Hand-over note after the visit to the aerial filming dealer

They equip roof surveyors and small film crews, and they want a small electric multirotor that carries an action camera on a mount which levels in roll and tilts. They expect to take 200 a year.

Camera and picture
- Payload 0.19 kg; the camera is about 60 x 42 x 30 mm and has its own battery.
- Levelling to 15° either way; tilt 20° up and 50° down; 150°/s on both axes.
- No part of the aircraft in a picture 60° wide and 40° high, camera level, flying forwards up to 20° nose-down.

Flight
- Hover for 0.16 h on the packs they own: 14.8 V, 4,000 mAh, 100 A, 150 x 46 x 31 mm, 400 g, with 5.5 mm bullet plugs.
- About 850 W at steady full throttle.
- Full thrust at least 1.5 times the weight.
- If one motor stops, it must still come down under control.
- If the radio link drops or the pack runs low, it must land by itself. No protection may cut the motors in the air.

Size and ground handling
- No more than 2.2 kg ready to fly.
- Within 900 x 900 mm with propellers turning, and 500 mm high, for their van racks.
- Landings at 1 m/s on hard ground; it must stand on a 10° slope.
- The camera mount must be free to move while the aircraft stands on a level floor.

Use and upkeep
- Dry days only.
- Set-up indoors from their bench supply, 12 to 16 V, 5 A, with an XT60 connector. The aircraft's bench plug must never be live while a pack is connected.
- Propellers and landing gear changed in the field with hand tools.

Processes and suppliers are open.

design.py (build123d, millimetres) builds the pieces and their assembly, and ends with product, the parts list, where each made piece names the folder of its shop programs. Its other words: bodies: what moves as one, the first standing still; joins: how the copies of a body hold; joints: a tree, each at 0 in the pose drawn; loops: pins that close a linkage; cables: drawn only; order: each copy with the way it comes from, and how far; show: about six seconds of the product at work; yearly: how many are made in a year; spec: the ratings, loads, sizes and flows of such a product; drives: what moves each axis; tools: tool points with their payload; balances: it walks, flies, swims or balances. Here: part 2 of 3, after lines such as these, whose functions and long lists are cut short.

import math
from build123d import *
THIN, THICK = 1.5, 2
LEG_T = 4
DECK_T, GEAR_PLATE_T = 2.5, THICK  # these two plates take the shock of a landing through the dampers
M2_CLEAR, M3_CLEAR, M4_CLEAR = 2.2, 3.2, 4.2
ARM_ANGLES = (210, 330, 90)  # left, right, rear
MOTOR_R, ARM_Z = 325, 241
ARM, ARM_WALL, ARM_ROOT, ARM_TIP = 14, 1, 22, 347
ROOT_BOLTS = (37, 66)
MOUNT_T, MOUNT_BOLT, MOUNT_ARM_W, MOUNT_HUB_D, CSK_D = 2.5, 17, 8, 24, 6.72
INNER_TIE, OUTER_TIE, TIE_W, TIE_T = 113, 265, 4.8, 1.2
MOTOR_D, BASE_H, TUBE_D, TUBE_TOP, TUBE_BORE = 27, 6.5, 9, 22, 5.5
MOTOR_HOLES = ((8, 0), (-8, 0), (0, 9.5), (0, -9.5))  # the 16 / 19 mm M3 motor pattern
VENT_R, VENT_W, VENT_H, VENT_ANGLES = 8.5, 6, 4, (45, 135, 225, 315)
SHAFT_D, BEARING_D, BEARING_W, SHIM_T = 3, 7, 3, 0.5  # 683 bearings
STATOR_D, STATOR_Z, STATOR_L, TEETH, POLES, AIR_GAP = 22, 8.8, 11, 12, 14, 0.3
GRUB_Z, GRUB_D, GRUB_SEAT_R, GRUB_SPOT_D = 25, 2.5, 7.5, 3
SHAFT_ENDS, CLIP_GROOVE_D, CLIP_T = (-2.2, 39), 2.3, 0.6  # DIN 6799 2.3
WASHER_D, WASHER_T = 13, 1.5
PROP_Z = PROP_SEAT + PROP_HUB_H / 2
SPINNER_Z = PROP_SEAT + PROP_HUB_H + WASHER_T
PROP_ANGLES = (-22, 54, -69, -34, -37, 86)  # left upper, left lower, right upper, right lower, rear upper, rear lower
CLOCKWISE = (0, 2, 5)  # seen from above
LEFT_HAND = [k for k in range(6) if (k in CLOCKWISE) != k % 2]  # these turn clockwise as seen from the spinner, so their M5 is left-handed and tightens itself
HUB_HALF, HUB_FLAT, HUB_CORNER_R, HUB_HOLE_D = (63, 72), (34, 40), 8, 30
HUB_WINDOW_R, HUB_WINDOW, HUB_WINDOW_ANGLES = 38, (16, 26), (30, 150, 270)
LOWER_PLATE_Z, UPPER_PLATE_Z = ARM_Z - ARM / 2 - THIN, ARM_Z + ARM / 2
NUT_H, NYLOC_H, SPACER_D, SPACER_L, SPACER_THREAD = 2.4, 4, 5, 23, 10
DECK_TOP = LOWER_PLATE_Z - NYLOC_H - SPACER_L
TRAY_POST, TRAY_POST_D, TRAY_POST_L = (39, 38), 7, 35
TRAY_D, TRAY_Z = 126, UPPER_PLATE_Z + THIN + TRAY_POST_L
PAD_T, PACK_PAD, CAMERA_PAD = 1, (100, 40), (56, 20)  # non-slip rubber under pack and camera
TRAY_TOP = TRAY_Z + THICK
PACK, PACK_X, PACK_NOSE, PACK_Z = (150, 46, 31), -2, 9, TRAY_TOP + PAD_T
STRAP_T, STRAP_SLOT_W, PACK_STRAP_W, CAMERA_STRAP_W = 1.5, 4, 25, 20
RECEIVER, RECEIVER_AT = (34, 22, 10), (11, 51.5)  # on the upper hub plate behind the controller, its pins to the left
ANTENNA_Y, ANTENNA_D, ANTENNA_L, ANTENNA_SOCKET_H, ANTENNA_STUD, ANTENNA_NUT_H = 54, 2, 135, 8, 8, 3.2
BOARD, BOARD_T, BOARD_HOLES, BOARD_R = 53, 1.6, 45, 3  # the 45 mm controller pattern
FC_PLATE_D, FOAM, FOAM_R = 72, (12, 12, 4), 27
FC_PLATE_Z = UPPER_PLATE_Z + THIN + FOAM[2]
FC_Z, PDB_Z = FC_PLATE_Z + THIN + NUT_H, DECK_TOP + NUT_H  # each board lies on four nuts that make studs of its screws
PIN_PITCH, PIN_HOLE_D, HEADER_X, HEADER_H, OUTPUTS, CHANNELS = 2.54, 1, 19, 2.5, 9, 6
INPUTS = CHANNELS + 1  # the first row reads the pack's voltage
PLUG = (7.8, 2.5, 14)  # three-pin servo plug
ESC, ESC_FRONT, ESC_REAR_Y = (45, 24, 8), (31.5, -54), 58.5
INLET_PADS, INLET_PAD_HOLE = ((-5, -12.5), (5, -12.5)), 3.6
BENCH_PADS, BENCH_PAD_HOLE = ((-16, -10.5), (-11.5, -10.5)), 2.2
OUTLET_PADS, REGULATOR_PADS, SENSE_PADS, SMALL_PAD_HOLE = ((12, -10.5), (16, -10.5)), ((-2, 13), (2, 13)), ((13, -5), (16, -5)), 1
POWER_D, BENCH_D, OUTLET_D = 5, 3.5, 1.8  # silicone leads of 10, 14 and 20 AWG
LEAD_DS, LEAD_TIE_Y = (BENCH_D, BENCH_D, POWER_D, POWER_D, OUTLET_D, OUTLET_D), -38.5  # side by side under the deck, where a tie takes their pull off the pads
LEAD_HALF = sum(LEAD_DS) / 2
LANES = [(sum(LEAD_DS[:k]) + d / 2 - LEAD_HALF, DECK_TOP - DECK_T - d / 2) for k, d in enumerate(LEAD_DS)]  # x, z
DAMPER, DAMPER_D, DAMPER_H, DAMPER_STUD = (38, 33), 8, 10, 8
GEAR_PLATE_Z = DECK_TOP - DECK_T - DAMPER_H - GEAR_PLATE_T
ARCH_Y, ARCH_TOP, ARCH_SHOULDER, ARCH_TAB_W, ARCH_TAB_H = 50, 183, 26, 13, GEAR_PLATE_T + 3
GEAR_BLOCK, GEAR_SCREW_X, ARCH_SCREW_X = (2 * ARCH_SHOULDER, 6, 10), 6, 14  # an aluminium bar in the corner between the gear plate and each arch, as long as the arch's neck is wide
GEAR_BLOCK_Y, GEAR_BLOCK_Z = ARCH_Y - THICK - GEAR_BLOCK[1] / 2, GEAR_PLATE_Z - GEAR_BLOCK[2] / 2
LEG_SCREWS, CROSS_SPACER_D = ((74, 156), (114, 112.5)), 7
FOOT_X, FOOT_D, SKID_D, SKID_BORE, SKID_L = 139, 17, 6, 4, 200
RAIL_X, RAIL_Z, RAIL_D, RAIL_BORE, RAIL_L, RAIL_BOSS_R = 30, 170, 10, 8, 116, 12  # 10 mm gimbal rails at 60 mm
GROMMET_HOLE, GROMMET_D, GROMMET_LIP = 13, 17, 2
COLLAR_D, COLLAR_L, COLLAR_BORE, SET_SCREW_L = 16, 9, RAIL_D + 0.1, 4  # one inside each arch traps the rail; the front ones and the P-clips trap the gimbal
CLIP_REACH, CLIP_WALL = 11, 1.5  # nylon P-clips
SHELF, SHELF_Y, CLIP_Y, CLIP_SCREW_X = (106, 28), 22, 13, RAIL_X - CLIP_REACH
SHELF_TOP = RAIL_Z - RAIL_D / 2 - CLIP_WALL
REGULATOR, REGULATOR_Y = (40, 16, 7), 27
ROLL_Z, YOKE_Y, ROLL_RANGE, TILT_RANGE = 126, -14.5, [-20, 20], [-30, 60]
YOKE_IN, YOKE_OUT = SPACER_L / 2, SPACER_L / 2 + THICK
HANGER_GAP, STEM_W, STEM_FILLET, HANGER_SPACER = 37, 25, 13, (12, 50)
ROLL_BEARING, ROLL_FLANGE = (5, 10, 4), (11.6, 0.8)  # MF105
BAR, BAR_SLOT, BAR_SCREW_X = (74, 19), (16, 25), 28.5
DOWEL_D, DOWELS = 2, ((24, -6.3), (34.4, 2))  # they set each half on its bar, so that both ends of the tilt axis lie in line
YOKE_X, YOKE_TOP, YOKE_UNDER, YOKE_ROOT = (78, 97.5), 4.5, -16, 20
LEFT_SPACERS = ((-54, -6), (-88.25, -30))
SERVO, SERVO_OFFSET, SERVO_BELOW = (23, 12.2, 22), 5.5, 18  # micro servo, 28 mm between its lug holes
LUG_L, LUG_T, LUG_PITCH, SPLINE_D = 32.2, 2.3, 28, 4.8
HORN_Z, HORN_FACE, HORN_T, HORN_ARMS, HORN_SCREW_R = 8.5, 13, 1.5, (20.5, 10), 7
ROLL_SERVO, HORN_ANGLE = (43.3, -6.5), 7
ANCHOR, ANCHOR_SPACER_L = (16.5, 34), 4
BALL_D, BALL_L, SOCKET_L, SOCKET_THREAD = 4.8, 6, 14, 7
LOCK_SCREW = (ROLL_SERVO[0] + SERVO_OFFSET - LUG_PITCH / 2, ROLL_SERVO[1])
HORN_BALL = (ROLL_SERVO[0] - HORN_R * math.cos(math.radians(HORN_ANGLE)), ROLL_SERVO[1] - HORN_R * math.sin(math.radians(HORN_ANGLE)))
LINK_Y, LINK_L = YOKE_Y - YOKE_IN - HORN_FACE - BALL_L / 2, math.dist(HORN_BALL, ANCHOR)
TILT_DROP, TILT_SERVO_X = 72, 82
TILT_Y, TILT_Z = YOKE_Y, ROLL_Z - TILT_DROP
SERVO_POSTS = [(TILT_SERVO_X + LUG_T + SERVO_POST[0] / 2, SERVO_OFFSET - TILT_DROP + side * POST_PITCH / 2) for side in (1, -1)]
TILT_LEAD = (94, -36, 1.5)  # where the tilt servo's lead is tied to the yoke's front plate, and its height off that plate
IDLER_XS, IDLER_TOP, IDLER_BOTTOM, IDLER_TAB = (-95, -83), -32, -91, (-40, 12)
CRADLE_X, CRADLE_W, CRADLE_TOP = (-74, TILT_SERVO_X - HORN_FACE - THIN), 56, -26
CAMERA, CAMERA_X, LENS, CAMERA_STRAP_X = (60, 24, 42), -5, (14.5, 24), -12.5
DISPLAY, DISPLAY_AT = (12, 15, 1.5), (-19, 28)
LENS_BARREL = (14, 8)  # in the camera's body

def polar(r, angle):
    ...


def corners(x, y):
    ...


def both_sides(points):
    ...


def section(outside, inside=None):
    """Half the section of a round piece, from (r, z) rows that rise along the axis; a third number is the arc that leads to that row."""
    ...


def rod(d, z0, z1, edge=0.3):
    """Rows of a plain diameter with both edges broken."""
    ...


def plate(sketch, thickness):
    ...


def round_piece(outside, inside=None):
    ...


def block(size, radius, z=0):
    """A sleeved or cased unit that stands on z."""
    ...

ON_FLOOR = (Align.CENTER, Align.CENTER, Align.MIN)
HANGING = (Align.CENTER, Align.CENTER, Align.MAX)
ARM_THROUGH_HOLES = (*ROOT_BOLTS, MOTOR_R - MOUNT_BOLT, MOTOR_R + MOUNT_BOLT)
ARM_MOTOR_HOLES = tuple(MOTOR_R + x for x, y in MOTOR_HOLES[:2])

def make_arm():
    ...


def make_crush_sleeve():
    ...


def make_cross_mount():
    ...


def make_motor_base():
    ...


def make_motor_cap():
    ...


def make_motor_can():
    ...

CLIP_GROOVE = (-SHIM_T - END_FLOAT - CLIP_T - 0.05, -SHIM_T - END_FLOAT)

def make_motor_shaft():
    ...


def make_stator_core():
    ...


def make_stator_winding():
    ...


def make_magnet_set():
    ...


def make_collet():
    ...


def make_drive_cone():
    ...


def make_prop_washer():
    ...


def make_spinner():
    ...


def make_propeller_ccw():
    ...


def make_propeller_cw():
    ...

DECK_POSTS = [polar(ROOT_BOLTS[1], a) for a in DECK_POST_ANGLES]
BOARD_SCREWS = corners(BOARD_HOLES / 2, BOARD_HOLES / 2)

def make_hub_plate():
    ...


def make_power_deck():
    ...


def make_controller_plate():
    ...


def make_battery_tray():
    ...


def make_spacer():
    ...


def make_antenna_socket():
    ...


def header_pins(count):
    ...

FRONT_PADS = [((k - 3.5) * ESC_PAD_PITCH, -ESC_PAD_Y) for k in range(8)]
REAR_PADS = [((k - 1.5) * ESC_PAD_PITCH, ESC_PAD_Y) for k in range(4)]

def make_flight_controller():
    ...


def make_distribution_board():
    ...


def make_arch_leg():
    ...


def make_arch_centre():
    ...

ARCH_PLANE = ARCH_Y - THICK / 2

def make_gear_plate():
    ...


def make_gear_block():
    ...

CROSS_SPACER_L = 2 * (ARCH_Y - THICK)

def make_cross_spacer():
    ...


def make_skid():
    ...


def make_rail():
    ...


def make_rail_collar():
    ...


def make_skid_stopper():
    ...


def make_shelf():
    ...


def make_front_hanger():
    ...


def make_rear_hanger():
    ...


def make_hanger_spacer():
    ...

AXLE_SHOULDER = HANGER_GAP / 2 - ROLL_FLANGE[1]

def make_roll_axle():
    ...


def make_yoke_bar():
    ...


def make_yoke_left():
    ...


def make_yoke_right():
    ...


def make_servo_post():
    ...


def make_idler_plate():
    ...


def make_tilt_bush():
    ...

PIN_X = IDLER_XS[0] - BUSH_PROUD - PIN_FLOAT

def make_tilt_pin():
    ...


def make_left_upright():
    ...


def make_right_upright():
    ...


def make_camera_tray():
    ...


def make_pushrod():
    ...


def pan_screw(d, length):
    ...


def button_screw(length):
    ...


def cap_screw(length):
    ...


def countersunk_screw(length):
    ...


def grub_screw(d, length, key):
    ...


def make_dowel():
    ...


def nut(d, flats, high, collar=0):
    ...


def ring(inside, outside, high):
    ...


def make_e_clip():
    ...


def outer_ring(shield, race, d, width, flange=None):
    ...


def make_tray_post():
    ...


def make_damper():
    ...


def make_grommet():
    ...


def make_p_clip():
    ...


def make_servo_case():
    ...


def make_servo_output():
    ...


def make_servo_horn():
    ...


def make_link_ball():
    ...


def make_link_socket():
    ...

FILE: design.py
def make_camera():
    with BuildPart() as camera:
        add(block(CAMERA, 2))
        with BuildSketch(Plane.XZ.offset(CAMERA[1] / 2)):
            with Locations(DISPLAY_AT):
                Rectangle(*DISPLAY[:2])
        extrude(amount=-DISPLAY[2], mode=Mode.SUBTRACT)
        with BuildSketch(Plane.XZ.offset(CAMERA[1] / 2)):
            with Locations((-18, 11)):  # mode button
                Circle(5)
                Circle(4, mode=Mode.SUBTRACT)
        extrude(amount=-1.5, mode=Mode.SUBTRACT)
        with Locations(Plane.XZ.offset(CAMERA[1] / 2) * Pos(LENS)):
            Hole(LENS_BARREL[0] / 2, LENS_BARREL[1])
    return camera.part


def make_camera_display():
    with BuildPart() as display:
        Box(*DISPLAY, align=HANGING)
    return display.part


def make_lens_guard():
    """The black frame, lens and latch on the camera's face; z points forward from that face."""
    left, right = CAMERA_STRAP_X - CAMERA_X + CAMERA_STRAP_W / 2 - LENS[0], CAMERA[0] / 2 - LENS[0]
    with BuildPart() as guard:
        with BuildSketch():
            with Locations(((left + right) / 2, CAMERA[2] / 2 - LENS[1] + 0.25)):
                RectangleRounded(right - left, CAMERA[2] - 0.5, 2)
            Circle(18, mode=Mode.ADD)
            with Locations((left, 0)):
                Rectangle(20, 60, align=(Align.MAX, Align.CENTER), mode=Mode.SUBTRACT)
        extrude(amount=2)
        revolve(section([(12, 2), (12, 6.5), (11.5, 7), (10, 7), (9, 5), (6, 5), (0, 6.8, 11)], [(0, 2), (0, 6.8)]), Axis.Z)
        with Locations((0.5, CAMERA[2] - LENS[1], -14)):
            Box(14, 4, 16, align=(Align.CENTER, Align.MIN, Align.MIN))
        Cylinder(LENS_BARREL[0] / 2, LENS_BARREL[1], align=HANGING)
    return guard.part


def make_pack():
    length, width, high = PACK
    with BuildPart() as pack:
        add(block(PACK, 3.5))
        with BuildSketch(Plane.YZ.offset(length / 2 - 4)):  # the wrap gathers round the leads
            with Locations((0, high / 2)):
                RectangleRounded(width - 1, high - 1, 3.5)
        with BuildSketch(Plane.YZ.offset(length / 2 + PACK_NOSE)):
            with Locations((0, high / 2 - 2)):
                RectangleRounded(24, 18, 3.5)
        loft()
    return pack.part


def band(points, thickness, width):
    """A strap or tie pulled tight round the given (y, z) corners."""
    with BuildPart() as loop:
        with BuildSketch(Plane.YZ):
            inside = Polygon(*points, align=None)
            offset(amount=thickness)
            add(inside, mode=Mode.SUBTRACT)
        extrude(amount=width / 2, both=True)
    return loop.part


def make_pack_strap():
    half, under = PACK[1] / 2, -PAD_T - THICK
    with BuildPart() as strap:
        add(band([(-half, under), (half, under), (half, PACK[2]), (-half, PACK[2])], STRAP_T, PACK_STRAP_W))
        with Locations((0, 0, under - STRAP_T)):  # the spare end, rolled up under the tray
            Box(PACK_STRAP_W, PACK[1], 6.5, align=HANGING)
        with Locations((0, -half + 7, PACK[2] + 0.2)):  # buckle
            Box(31, 12, 7.5, align=ON_FLOOR)
        chamfer(strap.edges().filter_by(Axis.Y).group_by(Axis.Z)[-1], 3)
    return strap.part


def make_camera_strap():
    half, body, top = CRADLE_W / 2, CAMERA[1] / 2, PAD_T + CAMERA[2]
    with BuildPart() as strap:
        add(band([(-half, -THIN), (half, -THIN), (half, 0), (body, top), (-body, top), (-half, 0)], STRAP_T, CAMERA_STRAP_W))
        with Locations((0, 0, top + STRAP_T)):  # the hook-and-loop lap
            Box(CAMERA_STRAP_W, CAMERA[1], 5, align=ON_FLOOR)
        with Locations((0, 0, -THIN - STRAP_T)):  # the spare end, folded back under the tray
            Box(CAMERA_STRAP_W, CRADLE_W, 3, align=HANGING)
    return strap.part


def pad(size):
    with BuildSketch() as outline:
        RectangleRounded(*size, 3)
    return plate(outline.sketch, PAD_T)


def make_lead_tie():
    """Through the deck's two slots and round the six leads beneath; z from the deck's top."""
    under = [(-LEAD_HALF, -DECK_T - BENCH_D + 0.4), (-2, -DECK_T - POWER_D), (6, -DECK_T - POWER_D), (LEAD_HALF, -DECK_T - OUTLET_D)]
    with BuildPart() as tie:
        add(band([(LEAD_HALF, 0), (-LEAD_HALF, 0), *under], TIE_T, TIE_W))
        with Locations((0, 0, 0.2)):
            Box(6.5, 6, 3.6, align=ON_FLOOR)
    return tie.part


def make_servo_lead_tie():
    """Round the right leg of the yoke's front plate and the lead on its inner face; y from the roll axis, z from that face."""
    (inner, outer), (x, _, high) = YOKE_X, TILT_LEAD
    with BuildPart() as tie:
        add(band([(inner, -THICK), (outer, -THICK), (outer, 0), (x + 2, 2 * high), (x - 2, 2 * high), (inner, 0)], TIE_T, TIE_W))
        with Locations((0, (inner + outer) / 2, -THICK - 0.2)):
            Box(6.5, 6, 3.6, align=HANGING)
    return tie.part


def cable_tie(under):
    half = ARM / 2
    with BuildPart() as tie:
        add(band([(half, half), (-half, half), *[(-y, z) for y, z in under], *reversed(under)], TIE_T, TIE_W))
        with Locations((0, 0, under[-1][1] - 0.2)):
            Box(6.5, 6, 3.6, align=HANGING)
    return tie.part


BULLET_R, BULLET_L, BULLET_D, BULLET_PITCH, BULLET_Y = 106, 24, 4.2, 2.35, 4.15
BULLET_Z = -ARM / 2 - BULLET_D / 2 - BULLET_PITCH / 2
PHASES = (-90, 30, 150)


def make_inner_tie():
    return cable_tie([(8.3, -8), (8.3, -11), (5.4, BULLET_Z - BULLET_PITCH - BULLET_D / 2)])


def make_outer_tie():
    return cable_tie([(ARM / 2, -ARM / 2), (4.5, -12.2)])


def make_bullet_set():
    with BuildPart() as bullets:
        with BuildSketch(Plane.YZ):
            with Locations(*[polar(BULLET_PITCH, a) for a in PHASES]):
                Circle(BULLET_D / 2)
            Circle(1)
        extrude(amount=BULLET_L)
    return bullets.part


def header(count):
    with BuildPart() as strip:
        Box(3 * PIN_PITCH, count * PIN_PITCH, HEADER_H, align=ON_FLOOR)
        with BuildSketch(Plane.XY.offset(-BOARD_T - 1.2)):
            with Locations(*header_pins(count)):
                Rectangle(0.64, 0.64)
        extrude(amount=BOARD_T + 1.2 + HEADER_H + 6)
    return strip.part


def make_receiver():
    with BuildPart() as receiver:
        add(block(RECEIVER, 0.8))
        with BuildSketch(Plane.YZ.offset(-RECEIVER[0] / 2)):
            with Locations(*[(y, RECEIVER[2] / 2 + z) for z, y in header_pins(CHANNELS)]):
                Rectangle(0.64, 0.64)
        extrude(amount=-6)
    return receiver.part


def make_servo_plug():
    with BuildPart() as plug:
        Box(*PLUG, align=ON_FLOOR)
        chamfer(plug.edges().filter_by(Axis.Z).group_by(Axis.Y)[0], 0.5)  # keys it
        with Locations(*header_pins(1)):
            Box(0.62, 0.62, 7, align=ON_FLOOR, mode=Mode.SUBTRACT)
    return plug.part


XT60, PACK_INLET, OUTLET, SERVO_COUPLING = (15.6, 8, 20), (12, 20, 19), (11, 6, 19), (8, 5, 13)
PACK_BULLET_D, PACK_SLEEVE_D, PACK_SLEEVE_L = 5.5, 7.6, 22  # 5.5 mm bullets
INLET_POLES = ((-2.4, -5.5), (1, 4.5))  # a socket for the pack's black plug and a shrouded pin for its red socket


def make_xt60():
    with BuildPart() as plug:
        with BuildSketch() as face:
            Rectangle(*XT60[:2])
            chamfer(face.vertices().group_by(Axis.X)[0], 2.5)
        extrude(amount=-XT60[2])
        with Locations((0, 0, -XT60[2])):
            Box(11, 5.5, 8, align=ON_FLOOR, mode=Mode.SUBTRACT)
        with Locations(*[(x, 0, -XT60[2] + 1) for x in (-3.6, 3.6)]):
            Cylinder(1.6, 8, align=ON_FLOOR)
    return plug.part


def make_pack_inlet():
    with BuildPart() as inlet:
        add(block(PACK_INLET, 1.5))
        with Locations((*INLET_POLES[0], PACK_INLET[2])):
            Hole(PACK_BULLET_D / 2, 9)
        with BuildSketch(Plane.XY.offset(PACK_INLET[2])):
            with Locations(INLET_POLES[1]):
                Circle(PACK_SLEEVE_D / 2 + 0.3)
                Circle(PACK_BULLET_D / 2, mode=Mode.SUBTRACT)
        extrude(amount=-9, mode=Mode.SUBTRACT)
    return inlet.part


def make_outlet():
    width, thick, length = OUTLET
    with BuildPart() as outlet:
        with BuildSketch(Plane.XZ) as side:
            Polygon((-width / 2, 0), (-width / 2, -8), (-2, -length - 8), (0.5, -length - 8), (1.5, -length + 4), (width / 2, -11), (width / 2, 0), align=None)
            fillet(side.vertices(), 1)
        extrude(amount=thick / 2, both=True)
    return outlet.part


BULLET_SLEEVE = [(POWER_D / 2 + 0.3, 0), (3.4, 2), (3.4, 12), (PACK_SLEEVE_D / 2, 14), (PACK_SLEEVE_D / 2, PACK_SLEEVE_L)]


def make_pack_plug():
    return round_piece(BULLET_SLEEVE)


def make_pack_plug_pin():
    with BuildPart() as pin:
        revolve(section(rod(PACK_BULLET_D, 0, 8, 0.5)), Axis.Z)
        with BuildSketch(Plane.XY.offset(2)):  # slit into four springy fingers
            Circle(PACK_BULLET_D / 2 - 1)
            for angle in (0, 90):
                Rectangle(2 * PACK_BULLET_D, 0.4, rotation=angle)
        extrude(amount=6, mode=Mode.SUBTRACT)
    return pin.part


def make_pack_socket():
    return round_piece(BULLET_SLEEVE, [(0, 0), (0, 13), (PACK_BULLET_D / 2, 13), (PACK_BULLET_D / 2, PACK_SLEEVE_L)])


def make_balance_plug():
    with BuildPart() as plug:
        Box(13, 4.5, 8, align=ON_FLOOR)
        with Locations(*[((k - 2) * 2.5, 0, 8) for k in range(5)]):
            Box(1.2, 2, 4, align=HANGING, mode=Mode.SUBTRACT)
    return plug.part


def make_antenna_cap():
    return round_piece([(2, -11), (2.6, -10), (2.6, -0.5), (0, 2, 2.6)], [(ANTENNA_D / 2 - 0.03, -11), (ANTENNA_D / 2 - 0.03, 0), (0, 0), (0, 2)])


# ---------------------------------------------------------------- places
UP, DOWN, FRONT, BACK, RIGHT, LEFT = (0, 0, 1), (0, 0, -1), (0, -1, 0), (0, 1, 0), (1, 0, 0), (-1, 0, 0)


def at(point, z=UP, x=None):
    """A piece at that point, with its own z and x along these ways."""
    return Location(Plane(point, x_dir=x or (BACK if abs(z[0]) == 1 else RIGHT), z_dir=z))


def spot(place, point=(0, 0, 0)):
    return tuple((place * Pos(*point)).position)


def way(place, direction):
    return tuple(Vector(spot(place, direction)) - place.position)


def on_yoke(point, depth):
    """(x, z) from the roll axis, and depth from the yoke's middle."""
    return point[0], YOKE_Y + depth, ROLL_Z + point[1]


def on_cradle(x, y=0, z=0):
    return x, TILT_Y + y, TILT_Z + z


def lean(angle):
    """The way that leans from +x toward +z."""
    x, z = polar(1, angle)
    return x, 0, z


ARMS = [Rot(0, 0, a) * Pos(0, 0, ARM_Z) for a in ARM_ANGLES]
MOUNTS = [arm * at((MOTOR_R, 0, ARM / 2 + MOUNT_T), DOWN) for arm in ARMS]
MOTORS = [arm * place for arm in ARMS for place in (at((MOTOR_R, 0, ARM / 2 + MOUNT_T)), at((MOTOR_R, 0, -ARM / 2), DOWN))]
LEAD_SIDES = (-1, 1, 1)  # the lower motors' leads leave toward the front
STATORS = [m * Pos(0, 0, STATOR_Z) * Rot(0, 0, 45 - 45 * LEAD_SIDES[k // 2]) for k, m in enumerate(MOTORS)]
PROPS = [Pos(*spot(m, (0, 0, PROP_Z))) * Rot(0, 0, a) for m, a in zip(MOTORS, PROP_ANGLES)]
BOLT_UP = (True, False, False)  # the left arm has its nuts on top
MOUNT_ENDS = [[arm * at((MOTOR_R + x, 0, z), outward, BACK) for z, outward in ((ARM / 2 + MOUNT_T, UP), (-ARM / 2, DOWN))][::-1 if flip else 1]
              for arm, flip in zip(ARMS, BOLT_UP) for x in (-MOUNT_BOLT, MOUNT_BOLT)]
SHORT_BOLTS = [polar(ROOT_BOLTS[0], a) for a in ARM_ANGLES] + [polar(ROOT_BOLTS[1], ARM_ANGLES[2])]
ESCS = [at((x, y, DECK_TOP + level * ESC[2]), UP, outward) for x, y, outward in
        ((-ESC_FRONT[0], ESC_FRONT[1], LEFT), (*ESC_FRONT, RIGHT), (0, ESC_REAR_Y, BACK)) for level in (1, 0)]
PLUGS = [at((side * HEADER_X, y, FC_Z + BOARD_T + HEADER_H)) for side, count in ((1, OUTPUTS), (-1, INPUTS)) for x, y in header_pins(count)[1::3]]
RECEIVER_Z = UPPER_PLATE_Z + THIN
RECEIVER_PLUGS = [at((RECEIVER_AT[0] - RECEIVER[0] / 2, RECEIVER_AT[1] + y, RECEIVER_Z + RECEIVER[2] / 2), LEFT, UP) for x, y in header_pins(CHANNELS)[1::3]]
SLEEVE, SLEEVE_D = ((302, -12.5, -9.5), (281, -6, -11)), 7  # along the arm, from and to
SLEEVE_L = round(math.dist(*SLEEVE))
SLEEVES = [arm * Location(Plane((a[0], side * a[1], a[2]), z_dir=(b[0] - a[0], side * (b[1] - a[1]), b[2] - a[2])))
           for arm, side in zip(ARMS, LEAD_SIDES) for a, b in [SLEEVE]]
ENDS = ((-1, FRONT), (1, BACK))
LEG_POINTS = both_sides(LEG_SCREWS)
HANGER_FACE = HANGER_GAP / 2 + THICK
GROMMET_YS = (-ARCH_PLANE, ARCH_PLANE, YOKE_Y - HANGER_FACE + THICK / 2, YOKE_Y + HANGER_FACE - THICK / 2)
COLLARS = [at((side * RAIL_X, end * (ARCH_Y - THICK - GROMMET_LIP), RAIL_Z), (0, -end, 0), (side, 0, 0)) for end in (-1, 1) for side in (-1, 1)]
BAR_SCREWS = both_sides([(BAR_SCREW_X, 0)])
LOCK_SCREWS = [(p, end, outward) for end, outward in ENDS for p in both_sides([LOCK_SCREW])]
OUTER_LUG = (LOCK_SCREW[0] + LUG_PITCH, LOCK_SCREW[1])
SERVOS = [at(on_yoke(ROLL_SERVO, -YOKE_IN), FRONT), at(on_cradle(TILT_SERVO_X), LEFT, UP)]
HORNS = [SERVOS[0] * Rot(0, 0, HORN_ANGLE), at(on_cradle(TILT_SERVO_X), LEFT)]
CAMERA_Z = CRADLE_TOP + PAD_T
LINK_WAY = tuple((Vector(on_yoke(ANCHOR, 0)) - on_yoke(HORN_BALL, 0)).normalized())
BALLS = [at(on_yoke(p, LINK_Y - YOKE_Y), FRONT, tuple(Vector(LINK_WAY) * s)) for p, s in ((HORN_BALL, 1), (ANCHOR, -1))]
XT60_AT, OUTLET_AT = at((-18.5, -78, 187), lean(65), lean(-25)), at((12.5, -66, 166.5))
PACK_INLET_AT = at((2, -150, 210))  # its leads are long enough to go up round the hub and meet the pack's with slack
COUPLINGS = [at(on_yoke((58.5, -25), 0), lean(-62), lean(28)), at(on_yoke((52, 9), 0), lean(135), lean(45))]
PACK_PLUG_AT, PACK_SOCKET_AT = at((164, -5, 310.5), lean(-14), BACK), at((180, 5, 295), lean(-9), BACK)
BALANCE_AT = at((149, 1, 317), lean(25), lean(115))

# ---------------------------------------------------------------- wiring
RED, BLACK, BLUE, BROWN = "#b8301c rubber", "black rubber", "#1c2c6c rubber", "#4a2418 rubber"
ESC_WIRE_D, PHASE_D, SIGNAL_D, TWIST = 2.2, 1.8, 1, 28


def lead(d, finish, *corners_, bend=None, bodies=("frame",)):
    """A wire through the given corners, each rounded; the corners lie on the bodies in turn, and any left over on the last of them."""
    points = [Vector(p) for p in corners_]
    ways = [(b - a).normalized() for a, b in zip(points, points[1:])]
    through = [(0, points[0], ways[0])]
    for k, (corner, before, after) in enumerate(zip(points[1:], ways, ways[1:]), 1):
        radius, half = bend or 3.5 * d, math.radians(before.get_angle(after)) / 2
        reach, middle = radius * math.tan(half), corner + (after - before).normalized() * radius * (1 / math.cos(half) - 1)
        through += [(k, corner - before * reach, before), (k, middle, (before + after).normalized()), (k, corner + after * reach, after)]
    through.append((len(ways), points[-1], ways[-1]))
    through = [row for k, row in enumerate(through) if k == 0 or (row[1] - through[k - 1][1]).length > 0.3]
    return {"d": d, "finish": finish, "through": [[bodies[min(k, len(bodies) - 1)], tuple(p), tuple(w)] for k, p, w in through]}


def servo_cable(*corners_, bend=4.5, **more):
    """Ground, plus and signal side by side; each end is cut square."""
    points, across = [Vector(p) for p in corners_], Vector(1, 1, 1) * 0.75 * SIGNAL_D
    ends = [(points[k] - points[j]).normalized() for k, j in ((0, 1), (-1, -2))]
    shifts = [across - ends[0] * across.dot(ends[0]), *[across] * (len(points) - 2), across - ends[1] * across.dot(ends[1])]
    return [lead(SIGNAL_D, finish, *[p + shift * side for p, shift in zip(points, shifts)], bend=bend, **more) for side, finish in ((-1, BLACK), (0, RED), (1, BROWN))]


def twisted(finishes, points, ways, spread):
    """Three phase wires twisted round one line; they part to the given radius at each end."""
    line, tight = Spline(*points, tangents=ways, tangent_scalars=(1, 1)), PHASE_D / math.sqrt(3)
    turns = math.floor(line.length / TWIST)

    def wire(u, phase):
        along, side = line.tangent_at(u), Vector(UP).cross(line.tangent_at(u)).normalized()
        parted = [max(0, 1 - end * line.length / 16) for end in (u, 1 - u)]
        radius = tight + sum((r - tight) * f * f * (3 - 2 * f) for r, f in zip(spread, parted))
        across, up = polar(radius, phase + 360 * turns * u - 150 * math.sin(2 * math.pi * u) / math.pi)
        return line.position_at(u) + side * across + along.cross(side) * up

    count = max(4 * turns, 8)
    steps = [k / count for k in range(count + 1)]
    slope = lambda u, phase: line.tangent_at(u) if u in (0, 1) else (wire(u + 0.001, phase) - wire(u - 0.001, phase)).normalized()
    return [{"d": PHASE_D, "finish": finish, "through": [["frame", tuple(wire(u, phase)), tuple(slope(u, phase))] for u in steps]} for finish, phase in zip(finishes, PHASES)]


def motor_leads(k):
    """From one motor to its bullets under the arm, and on to its speed controller."""
    arm, lower = ARMS[k // 2], k % 2
    side = LEAD_SIDES[k // 2] * (-1 if lower else 1)
    vent = polar(VENT_R + 2.2, VENT_ANGLES[1])
    if lower:
        (x0, y0, z0), (x1, y1, z1) = SLEEVE
        route = [(MOTOR_R + vent[0], vent[1], -ARM / 2 - VENT_H / 2), (311, 12.5, -9.1), (x0, -y0, z0), ((x0 + x1) / 2, -(y0 + y1) / 2, (z0 + z1) / 2), (x1, -y1, z1),
                 (OUTER_TIE, 2.3, -9.7), (215, 2.5, -20), (160, 3.5, -14)]
    else:
        route = [(MOTOR_R + vent[0], vent[1], ARM / 2 + MOUNT_T + VENT_H / 2), (309, 14, 10), (298, 14, 1), (284, 9, -9), (OUTER_TIE, 2.3, -9.7), (210, 2.5, -11.5), (160, 3.5, -11)]
    points = [spot(arm, (x, side * y, z)) for x, y, z in (*route, (BULLET_R + BULLET_L, BULLET_Y, BULLET_Z))]
    inward, esc = way(arm, LEFT), ESCS[k]
    outside = twisted((RED, BLACK, BLUE), points, (way(arm, (-1, side, 0)), inward), (PHASE_D / math.sqrt(3), BULLET_PITCH))
    ends = [spot(arm, (BULLET_R, side * BULLET_Y, BULLET_Z)), spot(esc, (ESC[0] / 2, 0, ESC[2] / 2))]
    return outside + twisted((BLACK,) * 3, ends, (inward, way(esc, LEFT)), (BULLET_PITCH, 1.6))


PDB_TOP, PLUG_TOP = PDB_Z + BOARD_T, FC_Z + BOARD_T + HEADER_H + PLUG[2]


def esc_supply(k):
    """Plus and minus from one speed controller's inner end to their pads."""
    leads, lying = [], PDB_TOP + ESC_WIRE_D / 2
    for pole, finish in enumerate((RED, BLACK)):
        if k < 4:
            side = -1 if k < 2 else 1
            x, y, z = side * (ESC_FRONT[0] - ESC[0] / 2), ESC_FRONT[1] + (-3, 5)[pole], spot(ESCS[k])[2] + 5.8
            pad = FRONT_PADS[(0, 2, 6, 4)[k] + pole]
            leads.append(lead(ESC_WIRE_D, finish, (x, y, z), (side * 1.2, y, z), (side * 1.2, -38.5, z), (pad[0], -26.5, lying + 0.4), (*pad, lying), bend=3 * ESC_WIRE_D))
        else:
            pad = REAR_PADS[(0, 2)[k % 2] + pole]
            y, z = ESC_REAR_Y - ESC[0] / 2, spot(ESCS[k])[2] + (5.8 if k % 2 else 2.5)
            leads.append(lead(ESC_WIRE_D, finish, (pad[0], y, z), (pad[0], y - 3, z), (pad[0], pad[1] + 3, lying + 0.1), (*pad, lying)))
    return leads


def from_output(k):
    """The corners from an output plug down through the hub's window to its middle."""
    x, y, z = spot(PLUGS[k])
    window = spot(Rot(0, 0, HUB_WINDOW_ANGLES[0]), (FC_PLATE_D / 2 + 5, (k - 4) * 2, 0))[:2]
    middle = [(-5, -9), (-2.5, -9), (2.5, -9), (5, -9), (-1.5, 9), (1.5, 9), (-2.5, -2), (0, -3), (2.5, -2)][k]
    return [(x, y, PLUG_TOP), (x, y, PLUG_TOP + 5.5), (*window, PLUG_TOP + 5.5), (*window, ARM_Z), (*middle, ARM_Z)]


def esc_signal(k):
    corners_ = from_output(k)
    x, y, z = spot(ESCS[k], (-ESC[0] / 2, (-8, 8, 8, -8, -9.5, 9.5)[k] * (-1 if k in (1, 3) else 1), ESC[2] / 2))
    before = Vector(x, y, 0) - Vector(way(ESCS[k], RIGHT)) * (5.5 + 1.5 * (k % 2))
    high = LOWER_PLATE_Z - 4
    return servo_cable(*corners_, (*corners_[-1][:2], high), (before.X, before.Y, high), (before.X, before.Y, z), (x, y, z))


def from_board(k, pad):
    """The corners of the k-th lead from its pad, down through the deck and along its underside through the tie, to its front edge."""
    x, z = LANES[k]
    return [(*pad, PDB_Z), (x, -27, z), (x, -HUB_HALF[1] + 8, z)]


def inlet_leads():
    """The pairs of the pack inlet and of the bench inlet."""
    leads = []
    for pole, finish in enumerate((BLACK, RED)):
        x, y, z = spot(PACK_INLET_AT, INLET_POLES[pole])
        leads.append(lead(POWER_D, finish, *from_board(2 + pole, INLET_PADS[pole]), (x, y, z - 20), (x, y, z), bend=3 * POWER_D))
        end, rise = Vector(spot(XT60_AT, ((-3.6, 3.6)[pole], 0, 0))), Vector(way(XT60_AT, UP))
        leads.append(lead(BENCH_D, finish, *from_board(pole, BENCH_PADS[pole]), end + rise * (LANES[pole][1] - end.Z) / rise.Z, end, bend=3 * BENCH_D))
    return leads


def small_supply():
    """The accessory outlet's pair, the servo regulator's, and the pair that tells the controller the pack's voltage."""
    leads, level, face, drop = [], SHELF_TOP + REGULATOR[2] / 2, REGULATOR_Y - REGULATOR[1] / 2, 11
    for pole, finish in enumerate((BLACK, RED)):
        side, (x, z) = 2 * pole - 1, LANES[4 + pole]
        end = spot(OUTLET_AT, (side, 0, 0))
        leads.append(lead(OUTLET_D, finish, *from_board(4 + pole, OUTLET_PADS[pole])[:2], (x, -88, z), (22 + side, -80, 196), Vector(end) + (0, 0, 9), end))
        pad = REGULATOR_PADS[pole]
        leads.append(lead(1.4, finish, (*pad, PDB_TOP), (*pad, PDB_TOP + 6), (pad[0], 2.5, PDB_TOP + 6), (pad[0], 2.5, 192), (side * 2 - 6, drop, 184), (side * 2 - 6, drop, level), (side * 2 - 6, face, level)))
        x, y, z = spot(PLUGS[OUTPUTS], (side * PIN_PITCH, 0, PLUG[2]))
        window, pad = (side * 1.2 - 9, -FC_PLATE_D / 2 - 5), SENSE_PADS[pole]
        leads.append(lead(SIGNAL_D, (BLACK, BROWN)[pole], (x, y, z), (x, y, z + 5), (*window, z + 5), (*window, LOWER_PLATE_Z - 8), (*pad, LOWER_PLATE_Z - 8), (*pad, PDB_TOP)))
    corners_ = from_output(8)
    return leads + servo_cable(*corners_, (*corners_[-1][:2], 193), (6, drop, 184), (6, drop, level), (6, face, level))


def servo_leads():
    """Each servo's own lead to its coupling on the yoke, and the extension from there to the controller."""
    yoke, crossing = ("yoke",), ("frame",) * 7 + ("yoke",)
    roll, tilt = COUPLINGS
    tail = (ROLL_SERVO[0] + SERVO_OFFSET + SERVO[0] / 2, ROLL_SERVO[1])
    end_x, end_z = TILT_SERVO_X + SERVO_BELOW - 4, SERVO_OFFSET + SERVO[0] / 2 - TILT_DROP  # the tilt servo's upper end
    tie_x, tie_z, depth = *TILT_LEAD[:2], TILT_LEAD[2] - YOKE_IN
    extension = [from_output(6), from_output(7)]
    return [
        *servo_cable(on_yoke(tail, 4.5), on_yoke((tail[0] + 7, tail[1]), 4.5), on_yoke((tail[0] + 7, tail[1] - 10), 1.2), spot(roll, (2, 1.2, -10)), spot(roll, (2, 1.2, 0)), bodies=yoke, bend=4),
        *servo_cable(on_yoke((end_x, end_z), 0), on_yoke((end_x, end_z + 5), 0), on_yoke((tie_x, tie_z - 4), depth), on_yoke((tie_x, tie_z + 4), depth), on_yoke((72, -8), -3),
             spot(tilt, (0, 0, -11)), spot(tilt), bodies=yoke),
        *servo_cable(*extension[0], (*extension[0][-1][:2], 186), (-7, -9, 150), on_yoke((9, 9), 4), on_yoke((20, -13), 1), spot(roll, (-2, 0, -7)), spot(roll, (-2, 0, 0)), bodies=crossing),
        *servo_cable(*extension[1], (*extension[1][-1][:2], 186), (-6, -19, 150), on_yoke((8, 9), -5), on_yoke((26, 7), -3), spot(tilt, (0, 0, 22)), spot(tilt, (0, 0, SERVO_COUPLING[2])), bodies=crossing)]


def receiver_leads():
    """Six patch leads with a plug at each end, looped out to the left so that the controller floats on its foam; the aerial slides up into its tube."""
    leads, level = [], PLUG_TOP + 5.5
    for k, (here, there) in enumerate(zip(PLUGS[OUTPUTS + 1:], RECEIVER_PLUGS)):
        (x, y, z), end, lane = spot(here, (0, 0, PLUG[2])), spot(there, (0, 0, PLUG[2])), -28 - 2.5 * (k % 3)
        leads += servo_cable((x, y, z), (x, y, level), (lane, y, level), (lane, *end[1:]), end, bend=4)
    return [*leads, lead(1, "grey plastic", (0, ANTENNA_Y, RECEIVER_Z + RECEIVER[2]), (0, ANTENNA_Y, TRAY_TOP + ANTENNA_L - 2))]

def pack_leads():
    nose = PACK_X + PACK[0] / 2 + PACK_NOSE
    power = [lead(POWER_D, BLACK, (nose, -6, 294), (108, -9, 314), spot(PACK_PLUG_AT, (0, 0, -24)), spot(PACK_PLUG_AT), bend=35),
             lead(POWER_D, RED, (nose, 5, 305), spot(PACK_SOCKET_AT, (0, 0, -63)), spot(PACK_SOCKET_AT), bend=60)]
    taps = [lead(1.3, finish, (nose, k - 1.5, 299 - 1.2 * k), (98 + 1.5 * k, k - 1.5, 292 - 0.8 * k), (124 + 2 * k, 0.5, 307 - 2.2 * k), spot(BALANCE_AT, (5 - 2.5 * k, 0, -7)), spot(BALANCE_AT, (5 - 2.5 * k, 0, 0)), bend=14)
            for k, finish in enumerate((BLACK, BLUE, "yellow plastic", "white plastic", RED))]
    return power + taps


# ---------------------------------------------------------------- assembly
if __name__ == "__main__":
    m3_nut, m2_nut, nyloc = nut(3, 5.5, NUT_H), nut(2, 4, 1.6), nut(3, 5.5, NUT_H, NYLOC_H - NUT_H)
    m3x6, m3x8, m3x12, m4x12 = pan_screw(3, 6), pan_screw(3, 8), pan_screw(3, 12), pan_screw(4, 12)
    m2x6, m2x8, m2x10, m2x14 = pan_screw(2, 6), pan_screw(2, 8), pan_screw(2, 10), pan_screw(2, 14)
    button8, button10, button25, button30 = button_screw(8), button_screw(10), button_screw(25), button_screw(30)
    cap25, sunk8, grub, e_clip, shim = cap_screw(25), countersunk_screw(8), grub_screw(GRUB_D, 5, 1.3), make_e_clip(), ring(SHAFT_D + 0.05, 4.3, SHIM_T)
    arm_tube, mount, base, cap, can, shaft = make_arm(), make_cross_mount(), make_motor_base(), make_motor_cap(), make_motor_can(), make_motor_shaft()
    crush_sleeve, gear_block, collar, servo_post = make_crush_sleeve(), make_gear_block(), make_rail_collar(), make_servo_post()
    dowel, set_screw = make_dowel(), grub_screw(3, SET_SCREW_L, 1.5)
    core, winding, magnets = make_stator_core(), make_stator_winding(), make_magnet_set()
    motor_outer, motor_inner = outer_ring(4.4, 6, BEARING_D, BEARING_W), ring(SHAFT_D, 4.3, BEARING_W)
    collet, cone, washer, spinner, cw, ccw = make_collet(), make_drive_cone(), make_prop_washer(), make_spinner(), make_propeller_cw(), make_propeller_ccw()
    inner_tie, outer_tie, bullets, sleeve = make_inner_tie(), make_outer_tie(), make_bullet_set(), ring(SLEEVE_D - 1.6, SLEEVE_D, SLEEVE_L)
    hub_plate, spacer, post, damper, foam = make_hub_plate(), make_spacer(), make_tray_post(), make_damper(), block(FOAM, 0.3)
    esc, plug, coupling = block(ESC, 2.5), make_servo_plug(), block(SERVO_COUPLING, 0.4)
    centre, leg, cross_spacer, skid, stopper = make_arch_centre(), make_arch_leg(), make_cross_spacer(), make_skid(), make_skid_stopper()
    rail, grommet, p_clip, hanger_spacer = make_rail(), make_grommet(), make_p_clip(), make_hanger_spacer()
    roll_outer, roll_inner = outer_ring(6.5, 8.6, *ROLL_BEARING[1:], ROLL_FLANGE), ring(ROLL_BEARING[0], 6.4, ROLL_BEARING[2])
    bar, yoke_left, yoke_right, idler, m3_washer = make_yoke_bar(), make_yoke_left(), make_yoke_right(), make_idler_plate(), ring(M3_CLEAR, 7, 0.5)
    case, output, horn, ball, socket = make_servo_case(), make_servo_output(), make_servo_horn(), make_link_ball(), make_link_socket()
    bearing_seats = [m * Pos(0, 0, z) for m in MOTORS for z in (0, TUBE_TOP - BEARING_W)]
    roll_seats = [at(on_yoke((0, 0), end * AXLE_SHOULDER), outward) for end, outward in ENDS]
    board_levels = (DECK_TOP, FC_PLATE_Z + THIN)
    assembly = Compound(children=[
        *[at((0, 0, z)) * hub_plate for z in (LOWER_PLATE_Z, UPPER_PLATE_Z)],  # Hub plate
        *[arm * arm_tube for arm in ARMS],  # Arm
        *[arm * Pos(x, 0, ARM_WALL - ARM / 2) * crush_sleeve for arm in ARMS for x in ARM_THROUGH_HOLES],  # Crush sleeve
        *[at((*p, UPPER_PLATE_Z + THIN)) * button25 for p in SHORT_BOLTS],  # Root bolt
        *[at((*p, UPPER_PLATE_Z + THIN)) * button30 for p in DECK_POSTS[:2]],  # Long root bolt
        *[at((*p, LOWER_PLATE_Z + THIN)) * m3x12 for p in DECK_POSTS[2:]],  # Rear post screw
        *[at((*p, LOWER_PLATE_Z), DOWN) * nyloc for p in SHORT_BOLTS + DECK_POSTS],  # Root nut
        *[place * mount for place in MOUNTS],  # Cross mount
        *[place * Pos(*p, MOUNT_T) * sunk8 for place in MOUNTS for p in MOTOR_HOLES],  # Mount screw
        *[head * cap25 for head, tail in MOUNT_ENDS],  # Mount bolt
        *[tail * nyloc for head, tail in MOUNT_ENDS],  # Mount nut
        *[arm * at((x, 0, ARM_WALL - ARM / 2)) * m3x6 for arm in ARMS for x in ARM_MOTOR_HOLES],  # Lower motor screw
        *[m * base for m in MOTORS],  # Motor base
        *[place * core for place in STATORS],  # Stator core
        *[place * winding for place in STATORS],  # Stator winding
        *[place * motor_outer for place in bearing_seats],  # Motor bearing outer
        *[place * motor_inner for place in bearing_seats],  # Motor bearing inner
        *[m * shaft for m in MOTORS],  # Motor shaft
        *[m * cap for m in MOTORS],  # Motor cap
        *[m * can for m in MOTORS],  # Motor can
        *[m * Pos(0, 0, STATOR_Z) * magnets for m in MOTORS],  # Magnet set
        *[m * at((SHAFT_D / 2 + 5, 0, GRUB_Z), RIGHT) * grub for m in MOTORS],  # Grub screw
        *[m * Pos(0, 0, z) * shim for m in MOTORS for z in (-SHIM_T, TUBE_TOP)],  # Shim
        *[m * Pos(0, 0, CLIP_GROOVE[1] - CLIP_T) * e_clip for m in MOTORS],  # E-clip
        *[m * collet for k, m in enumerate(MOTORS) if k not in LEFT_HAND],  # Collet
        *[MOTORS[k] * collet for k in LEFT_HAND],  # Left-hand collet
        *[m * cone for m in MOTORS],  # Drive cone
        *[place * cw for k, place in enumerate(PROPS) if k in CLOCKWISE],  # Propeller CW
        *[place * ccw for k, place in enumerate(PROPS) if k not in CLOCKWISE],  # Propeller CCW
        *[m * Pos(0, 0, SPINNER_Z - WASHER_T) * washer for m in MOTORS],  # Prop washer
        *[m * Pos(0, 0, SPINNER_Z) * spinner for k, m in enumerate(MOTORS) if k not in LEFT_HAND],  # Spinner
        *[MOTORS[k] * Pos(0, 0, SPINNER_Z) * spinner for k in LEFT_HAND],  # Left-hand spinner
        *[arm * Pos(INNER_TIE, 0, 0) * inner_tie for arm in ARMS],  # Inner cable tie
        *[arm * Pos(OUTER_TIE, 0, 0) * outer_tie for arm in ARMS],  # Outer cable tie
        *[arm * Pos(BULLET_R, y, BULLET_Z) * bullets for arm in ARMS for y in (-BULLET_Y, BULLET_Y)],  # Bullet set
        *[place * sleeve for place in SLEEVES],  # Lead sleeve
        *[at((*p, DECK_TOP)) * spacer for p in DECK_POSTS],  # Deck post
        at((0, 0, DECK_TOP - DECK_T)) * make_power_deck(),  # Power deck-1
        *[at((*p, DECK_TOP - DECK_T), DOWN) * m3x8 for p in DECK_POSTS],  # Deck screw
        at((0, 0, PDB_Z)) * make_distribution_board(),  # Distribution board-1
        at((0, 0, PDB_Z + BOARD_T / 2)) * grommet,  # Board grommet-1
        at((0, LEAD_TIE_Y, DECK_TOP), UP, FRONT) * make_lead_tie(),  # Lead tie-1
        *[place * esc for place in ESCS],  # Speed controller
        *[at((*polar(FOAM_R, a), UPPER_PLATE_Z + THIN)) * foam for a in (0, 90, 180, 270)],  # Foam pad
        at((0, 0, FC_PLATE_Z)) * make_controller_plate(),  # Controller plate-1
        at((0, 0, FC_Z)) * make_flight_controller(),  # Flight controller-1
        *[at((*p, z)) * m3_nut for z in board_levels for p in BOARD_SCREWS],  # Stud nut
        *[at((*p, z), DOWN) * m3x12 for z in (DECK_TOP - DECK_T, FC_PLATE_Z) for p in BOARD_SCREWS],  # Board screw
        *[at((*p, z + NUT_H + BOARD_T)) * nyloc for z in board_levels for p in BOARD_SCREWS],  # Board nut
        at((HEADER_X, 0, FC_Z + BOARD_T)) * header(OUTPUTS),  # Output header-1
        at((-HEADER_X, 0, FC_Z + BOARD_T)) * header(INPUTS),  # Input header-1
        *[place * plug for place in PLUGS + RECEIVER_PLUGS],  # Servo plug
        *[at((*p, UPPER_PLATE_Z + THIN)) * post for p in corners(*TRAY_POST)],  # Tray post
        *[at((*p, z), outward) * m3x8 for z, outward in ((UPPER_PLATE_Z, DOWN), (TRAY_TOP, UP)) for p in corners(*TRAY_POST)],  # Post screw
        at((0, 0, TRAY_Z)) * make_battery_tray(),  # Battery tray-1
        at((*RECEIVER_AT, RECEIVER_Z)) * make_receiver(),  # Receiver-1
        at((0, 0, TRAY_TOP)) * pad(PACK_PAD),  # Pack pad-1
        at((PACK_X, 0, PACK_Z)) * make_pack(),  # Battery pack-1
        at((0, 0, PACK_Z)) * make_pack_strap(),  # Pack strap-1
        PACK_PLUG_AT * make_pack_plug(),  # Pack plug-1
        PACK_PLUG_AT * Pos(0, 0, PACK_SLEEVE_L) * make_pack_plug_pin(),  # Pack plug pin-1
        PACK_SOCKET_AT * make_pack_socket(),  # Pack socket-1
        BALANCE_AT * make_balance_plug(),  # Balance plug-1
        XT60_AT * make_xt60(),  # XT60 inlet-1
        PACK_INLET_AT * make_pack_inlet(),  # Pack inlet-1
        OUTLET_AT * make_outlet(),  # Accessory outlet-1
        at((0, ANTENNA_Y, TRAY_TOP)) * make_antenna_socket(),  # Antenna socket-1
        at((0, ANTENNA_Y, TRAY_Z), DOWN) * nut(4, 7, ANTENNA_NUT_H),  # Antenna nut-1
        at((0, ANTENNA_Y, TRAY_TOP)) * ring(ANTENNA_D - 0.8, ANTENNA_D, ANTENNA_L),  # Antenna tube-1
        at((0, ANTENNA_Y, TRAY_TOP + ANTENNA_L)) * make_antenna_cap(),  # Antenna cap-1
        *[at((*p, GEAR_PLATE_Z + GEAR_PLATE_T)) * damper for p in corners(*DAMPER)],  # Damper
        *[at((*p, z), outward) * nyloc for z, outward in ((DECK_TOP, UP), (GEAR_PLATE_Z, DOWN)) for p in corners(*DAMPER)],  # Damper nut
        at((0, 0, GEAR_PLATE_Z)) * make_gear_plate(),  # Gear plate-1
        *[at((0, end * GEAR_BLOCK_Y, GEAR_BLOCK_Z)) * gear_block for end, outward in ENDS],  # Gear block
        *[at((*p, GEAR_PLATE_Z + GEAR_PLATE_T)) * button8 for p in corners(GEAR_SCREW_X, GEAR_BLOCK_Y)],  # Gear screw
        *[at((side * ARCH_SCREW_X, end * ARCH_Y, GEAR_BLOCK_Z), outward) * button8 for end, outward in ENDS for side in (-1, 1)],  # Arch screw
        *[at((0, end * ARCH_PLANE + THICK / 2, 0), FRONT) * centre for end, outward in ENDS],  # Arch centre
        *[at((0, end * (ARCH_Y + LEG_T / 2) + side * LEG_T / 2, 0), (0, -side, 0), (side, 0, 0)) * leg for end, outward in ENDS for side in (-1, 1)],  # Arch leg
        *[at((x, -CROSS_SPACER_L / 2, z), BACK) * cross_spacer for x, z in LEG_POINTS],  # Cross spacer
        *[at((x, end * (ARCH_Y + LEG_T), z), outward) * m4x12 for end, outward in ENDS for x, z in LEG_POINTS],  # Leg screw
        *[at((x, 0, FOOT_D / 2), BACK) * skid for x in (-FOOT_X, FOOT_X)],  # Skid
        *[at((x, end * (ARCH_Y + LEG_T / 2) + side * LEG_T / 2, FOOT_D / 2), outward) * stopper for x in (-FOOT_X, FOOT_X) for end in (-1, 1) for side, outward in ENDS],  # Skid stopper
        *[at((x, 0, RAIL_Z), BACK) * rail for x in (-RAIL_X, RAIL_X)],  # Rail
        *[at((x, y, RAIL_Z), BACK) * grommet for y in GROMMET_YS for x in (-RAIL_X, RAIL_X)],  # Grommet
        *[place * collar for place in COLLARS],  # Rail collar
        *[place * at((RAIL_D / 2 + SET_SCREW_L, 0, COLLAR_L / 2), RIGHT) * set_screw for place in COLLARS],  # Collar screw
        at((0, SHELF_Y, SHELF_TOP - THIN)) * make_shelf(),  # Shelf-1
        *[at((side * RAIL_X, CLIP_Y, RAIL_Z), UP, (-side, 0, 0)) * p_clip for side in (-1, 1)],  # P-clip
        *[at((*p, SHELF_TOP - THIN), DOWN) * button10 for p in both_sides([(CLIP_SCREW_X, CLIP_Y)])],  # Shelf screw
        *[at((*p, SHELF_TOP + 2 * CLIP_WALL)) * nyloc for p in both_sides([(CLIP_SCREW_X, CLIP_Y)])],  # Shelf nut
        at((0, REGULATOR_Y, SHELF_TOP)) * block(REGULATOR, 2),  # Servo regulator-1
        at(on_yoke((0, 0), -HANGER_GAP / 2), FRONT) * make_front_hanger(),  # Front hanger-1
        at(on_yoke((0, 0), HANGER_FACE), FRONT) * make_rear_hanger(),  # Rear hanger-1
        *[at(on_yoke(p, -HANGER_GAP / 2), BACK) * hanger_spacer for p in both_sides([HANGER_SPACER])],  # Hanger spacer
        *[at(on_yoke(p, end * HANGER_FACE), outward) * button8 for end, outward in ENDS for p in both_sides([HANGER_SPACER])],  # Hanger screw
        *[place * roll_outer for place in roll_seats],  # Roll bearing outer
        *[place * roll_inner for place in roll_seats],  # Roll bearing inner
        at(on_yoke((0, 0), 0), BACK) * make_roll_axle(),  # Roll axle-1
        *[place * Pos(0, 0, ROLL_BEARING[2]) * m3_washer for place in roll_seats],  # Axle washer
        *[place * Pos(0, 0, ROLL_BEARING[2] + 0.5) * m3x8 for place in roll_seats],  # Axle screw
        *[at(on_yoke((0, 0), depth), FRONT) * bar for depth in (-YOKE_OUT, YOKE_OUT + THICK)],  # Yoke bar
        *[at(on_yoke((0, 0), depth), FRONT) * yoke_left for depth in (-YOKE_IN, YOKE_OUT)],  # Yoke left
        *[at(on_yoke((0, 0), depth), FRONT) * yoke_right for depth in (-YOKE_IN, YOKE_OUT)],  # Yoke right
        *[at(on_yoke(p, end * YOKE_IN), outward) * dowel for end, outward in ENDS for p in both_sides(DOWELS)],  # Dowel
        *[at(on_yoke(p, -YOKE_IN), BACK) * spacer for p in (*LEFT_SPACERS, *BAR_SCREWS)],  # Yoke spacer
        *[at(on_yoke(p, -YOKE_IN), BACK, across) * servo_post for p, across in zip(SERVO_POSTS, (RIGHT, LEFT))],  # Servo post
        *[SERVOS[1] * Pos(SERVO_OFFSET + side * LUG_PITCH / 2, 0, 0) * m2x8 for side in (1, -1)],  # Tilt servo screw
        *[at(on_yoke(p, end * YOKE_OUT), outward) * button8 for end, outward in ENDS for p in LEFT_SPACERS],  # Left yoke screw
        *[at(on_yoke(p, end * YOKE_OUT), outward) * m3x8 for end, outward in ENDS for p in SERVO_POSTS],  # Right yoke screw
        *[at(on_yoke(p, end * (YOKE_OUT + THICK)), outward) * button10 for end, outward in ENDS for p in BAR_SCREWS],  # Bar screw
        *[at(on_yoke(p, end * (YOKE_OUT + THICK)), outward) * m2x8 for p, end, outward in LOCK_SCREWS],  # Lock screw
        *[at(on_yoke(p, end * (YOKE_IN - LUG_T * (k == 1))), (0, -end, 0), UP) * m2_nut for k, (p, end, outward) in enumerate(LOCK_SCREWS)],  # Lock nut
        at(on_yoke(OUTER_LUG, -YOKE_OUT), FRONT) * m2x8,  # Servo screw-1
        at(on_yoke(OUTER_LUG, LUG_T - YOKE_IN), BACK, UP) * m2_nut,  # Servo nut-1
        *[place * case for place in SERVOS],  # Servo case
        *[place * output for place in SERVOS],  # Servo output
        *[place * horn for place in HORNS],  # Servo horn
        *[place * Pos(0, 0, HORN_FACE) * m2x6 for place in SERVOS],  # Horn screw
        *[place * coupling for place in COUPLINGS],  # Servo coupling
        at(on_yoke((0, TILT_LEAD[1]), -YOKE_IN), BACK, UP) * make_servo_lead_tie(),  # Servo lead tie-1
        *[place * ball for place in BALLS],  # Link ball
        *[place * socket for place in BALLS],  # Link socket
        at(spot(BALLS[0], (LINK_L / 2, 0, 0)), LINK_WAY, BACK) * make_pushrod(),  # Pushrod-1
        BALLS[0] * Pos(0, 0, BALL_L / 2) * m2x10,  # Ball screw-1
        BALLS[1] * Pos(0, 0, BALL_L / 2) * m2x14,  # Anchor screw-1
        BALLS[1] * Pos(0, 0, -BALL_L / 2 - ANCHOR_SPACER_L) * ring(M2_CLEAR, 4.5, ANCHOR_SPACER_L),  # Anchor spacer-1
        *[place * at((0, 0, -BALL_L / 2 - grip), DOWN) * m2_nut for place, grip in zip(BALLS, (HORN_T, ANCHOR_SPACER_L + THICK))],  # Ball nut
        *[at((x, YOKE_Y, ROLL_Z), RIGHT) * idler for x in IDLER_XS],  # Idler plate
        at(on_cradle((sum(IDLER_XS) + THIN) / 2), RIGHT) * make_tilt_bush(),  # Tilt bush-1
        at(on_cradle(PIN_X), RIGHT) * make_tilt_pin(),  # Tilt pin-1
        at(on_cradle(CRADLE_X[0] - THIN), LEFT) * m3_nut,  # Pin nut-1
        at(on_cradle(CRADLE_X[0]), RIGHT) * nyloc,  # Pin lock nut-1
        at(on_cradle(CRADLE_X[0] - THIN), RIGHT) * make_left_upright(),  # Left upright-1
        at(on_cradle(CRADLE_X[1]), RIGHT) * make_right_upright(),  # Right upright-1
        at(on_cradle(sum(CRADLE_X) / 2, 0, CRADLE_TOP - THIN)) * make_camera_tray(),  # Camera tray-1
        *[at(on_cradle(CRADLE_X[1], 0, z), LEFT) * m2x6 for z in (-HORN_SCREW_R, HORN_SCREW_R)],  # Upright screw
        *[at(on_cradle(CRADLE_X[1] + THIN + HORN_T, 0, z), RIGHT) * m2_nut for z in (-HORN_SCREW_R, HORN_SCREW_R)],  # Upright nut
        at(on_cradle(CAMERA_X, 0, CRADLE_TOP)) * pad(CAMERA_PAD),  # Camera pad-1
        at(on_cradle(CAMERA_X, 0, CAMERA_Z)) * make_camera(),  # Camera-1
        at(on_cradle(CAMERA_X + LENS[0], -CAMERA[1] / 2, CAMERA_Z + LENS[1]), FRONT) * make_lens_guard(),  # Camera lens-1
        at(on_cradle(CAMERA_X + DISPLAY_AT[0], -CAMERA[1] / 2, CAMERA_Z + DISPLAY_AT[1]), FRONT) * make_camera_display(),  # Camera display-1
        at(on_cradle(CAMERA_STRAP_X, 0, CRADLE_TOP)) * make_camera_strap(),  # Camera strap-1
    ])


# ---------------------------------------------------------------- product
def copies(name, *numbers):
    return [f"{name}-{n}" for n in numbers]


def first(count, name):
    return copies(name, *range(1, count + 1))


def share(name, each, k):
    """The copies that fall to the k-th motor or arm."""
    return copies(name, *range(each * k + 1, each * (k + 1) + 1))


def put(names, start=None, travel=30, **more):
    return {"put": [names] if isinstance(names, str) else names, **({"from": start, "travel": travel} if start else {}), **more}


def group(name, *steps):
    return {"group": name, "steps": list(steps)}


def made(name, material, finish, **more):
    return {name: {"folder": name.lower().replace(" ", "_").replace("-", "_"), "material": material, "finish": finish, **more}}


def bought(what, *names, **more):
    return {name: {"bought": what, **more} for name in names}


def thread(male, d, pitch, start, end):
    return {"male": male, "d": d, "pitch": pitch, "from": start, "to": end}


def tapped(d, pitch, z0, z1, depth=SPACER_THREAD):
    return [thread(False, d, pitch, (0, 0, z0), (0, 0, z0 + depth)), thread(False, d, pitch, (0, 0, z1), (0, 0, z1 - depth))]


def handed(chosen, name, other):
    """Each rotor's copy of a piece that comes in two hands."""
    return [f"{name if k in chosen else other}-{sum((j in chosen) == (k in chosen) for j in range(k + 1))}" for k in range(6)]


ROTORS = [f"{arm} {level} rotor" for arm in ("left", "right", "rear") for level in ("upper", "lower")]
PROP_NAMES = handed(CLOCKWISE, "Propeller CW", "Propeller CCW")
COLLETS, SPINNERS = handed(LEFT_HAND, "Left-hand collet", "Collet"), handed(LEFT_HAND, "Left-hand spinner", "Spinner")
STANDING, BELL = ("Motor base", "Stator core", "Stator winding"), ("Motor shaft", "Motor cap", "Motor can", "Magnet set", "Grub screw", "E-clip")
TURNING = (*BELL, "Drive cone", "Prop washer")


def motor(k):
    """All the parts of one bought motor."""
    return [*(f"{name}-{k + 1}" for name in STANDING + BELL), *(copy for name in ("Motor bearing outer", "Motor bearing inner", "Shim") for copy in share(name, 2, k))]


def arm_steps(k):
    n, head = k + 1, DOWN if BOLT_UP[k] else UP
    return [group(f"upper drive {n}", put(motor(2 * k)), put(f"Cross mount-{n}", DOWN, 15), put(share("Mount screw", 4, k), DOWN, 15)),
            group(f"arm {n}", put(f"Arm-{n}"), put(share("Crush sleeve", 4, k), UP, 20), put(motor(2 * k + 1), DOWN), put(share("Lower motor screw", 2, k), UP),
                  put(f"@upper drive {n}", UP), put(share("Mount bolt", 2, k), head, 60), put(share("Mount nut", 2, k), tuple(-Vector(head)), 45))]


def propeller_steps(k):
    n, out = k + 1, way(MOTORS[k], UP)
    return [put(name, out, 30) for name in (COLLETS[k], f"Drive cone-{n}", PROP_NAMES[k], f"Prop washer-{n}", SPINNERS[k])]
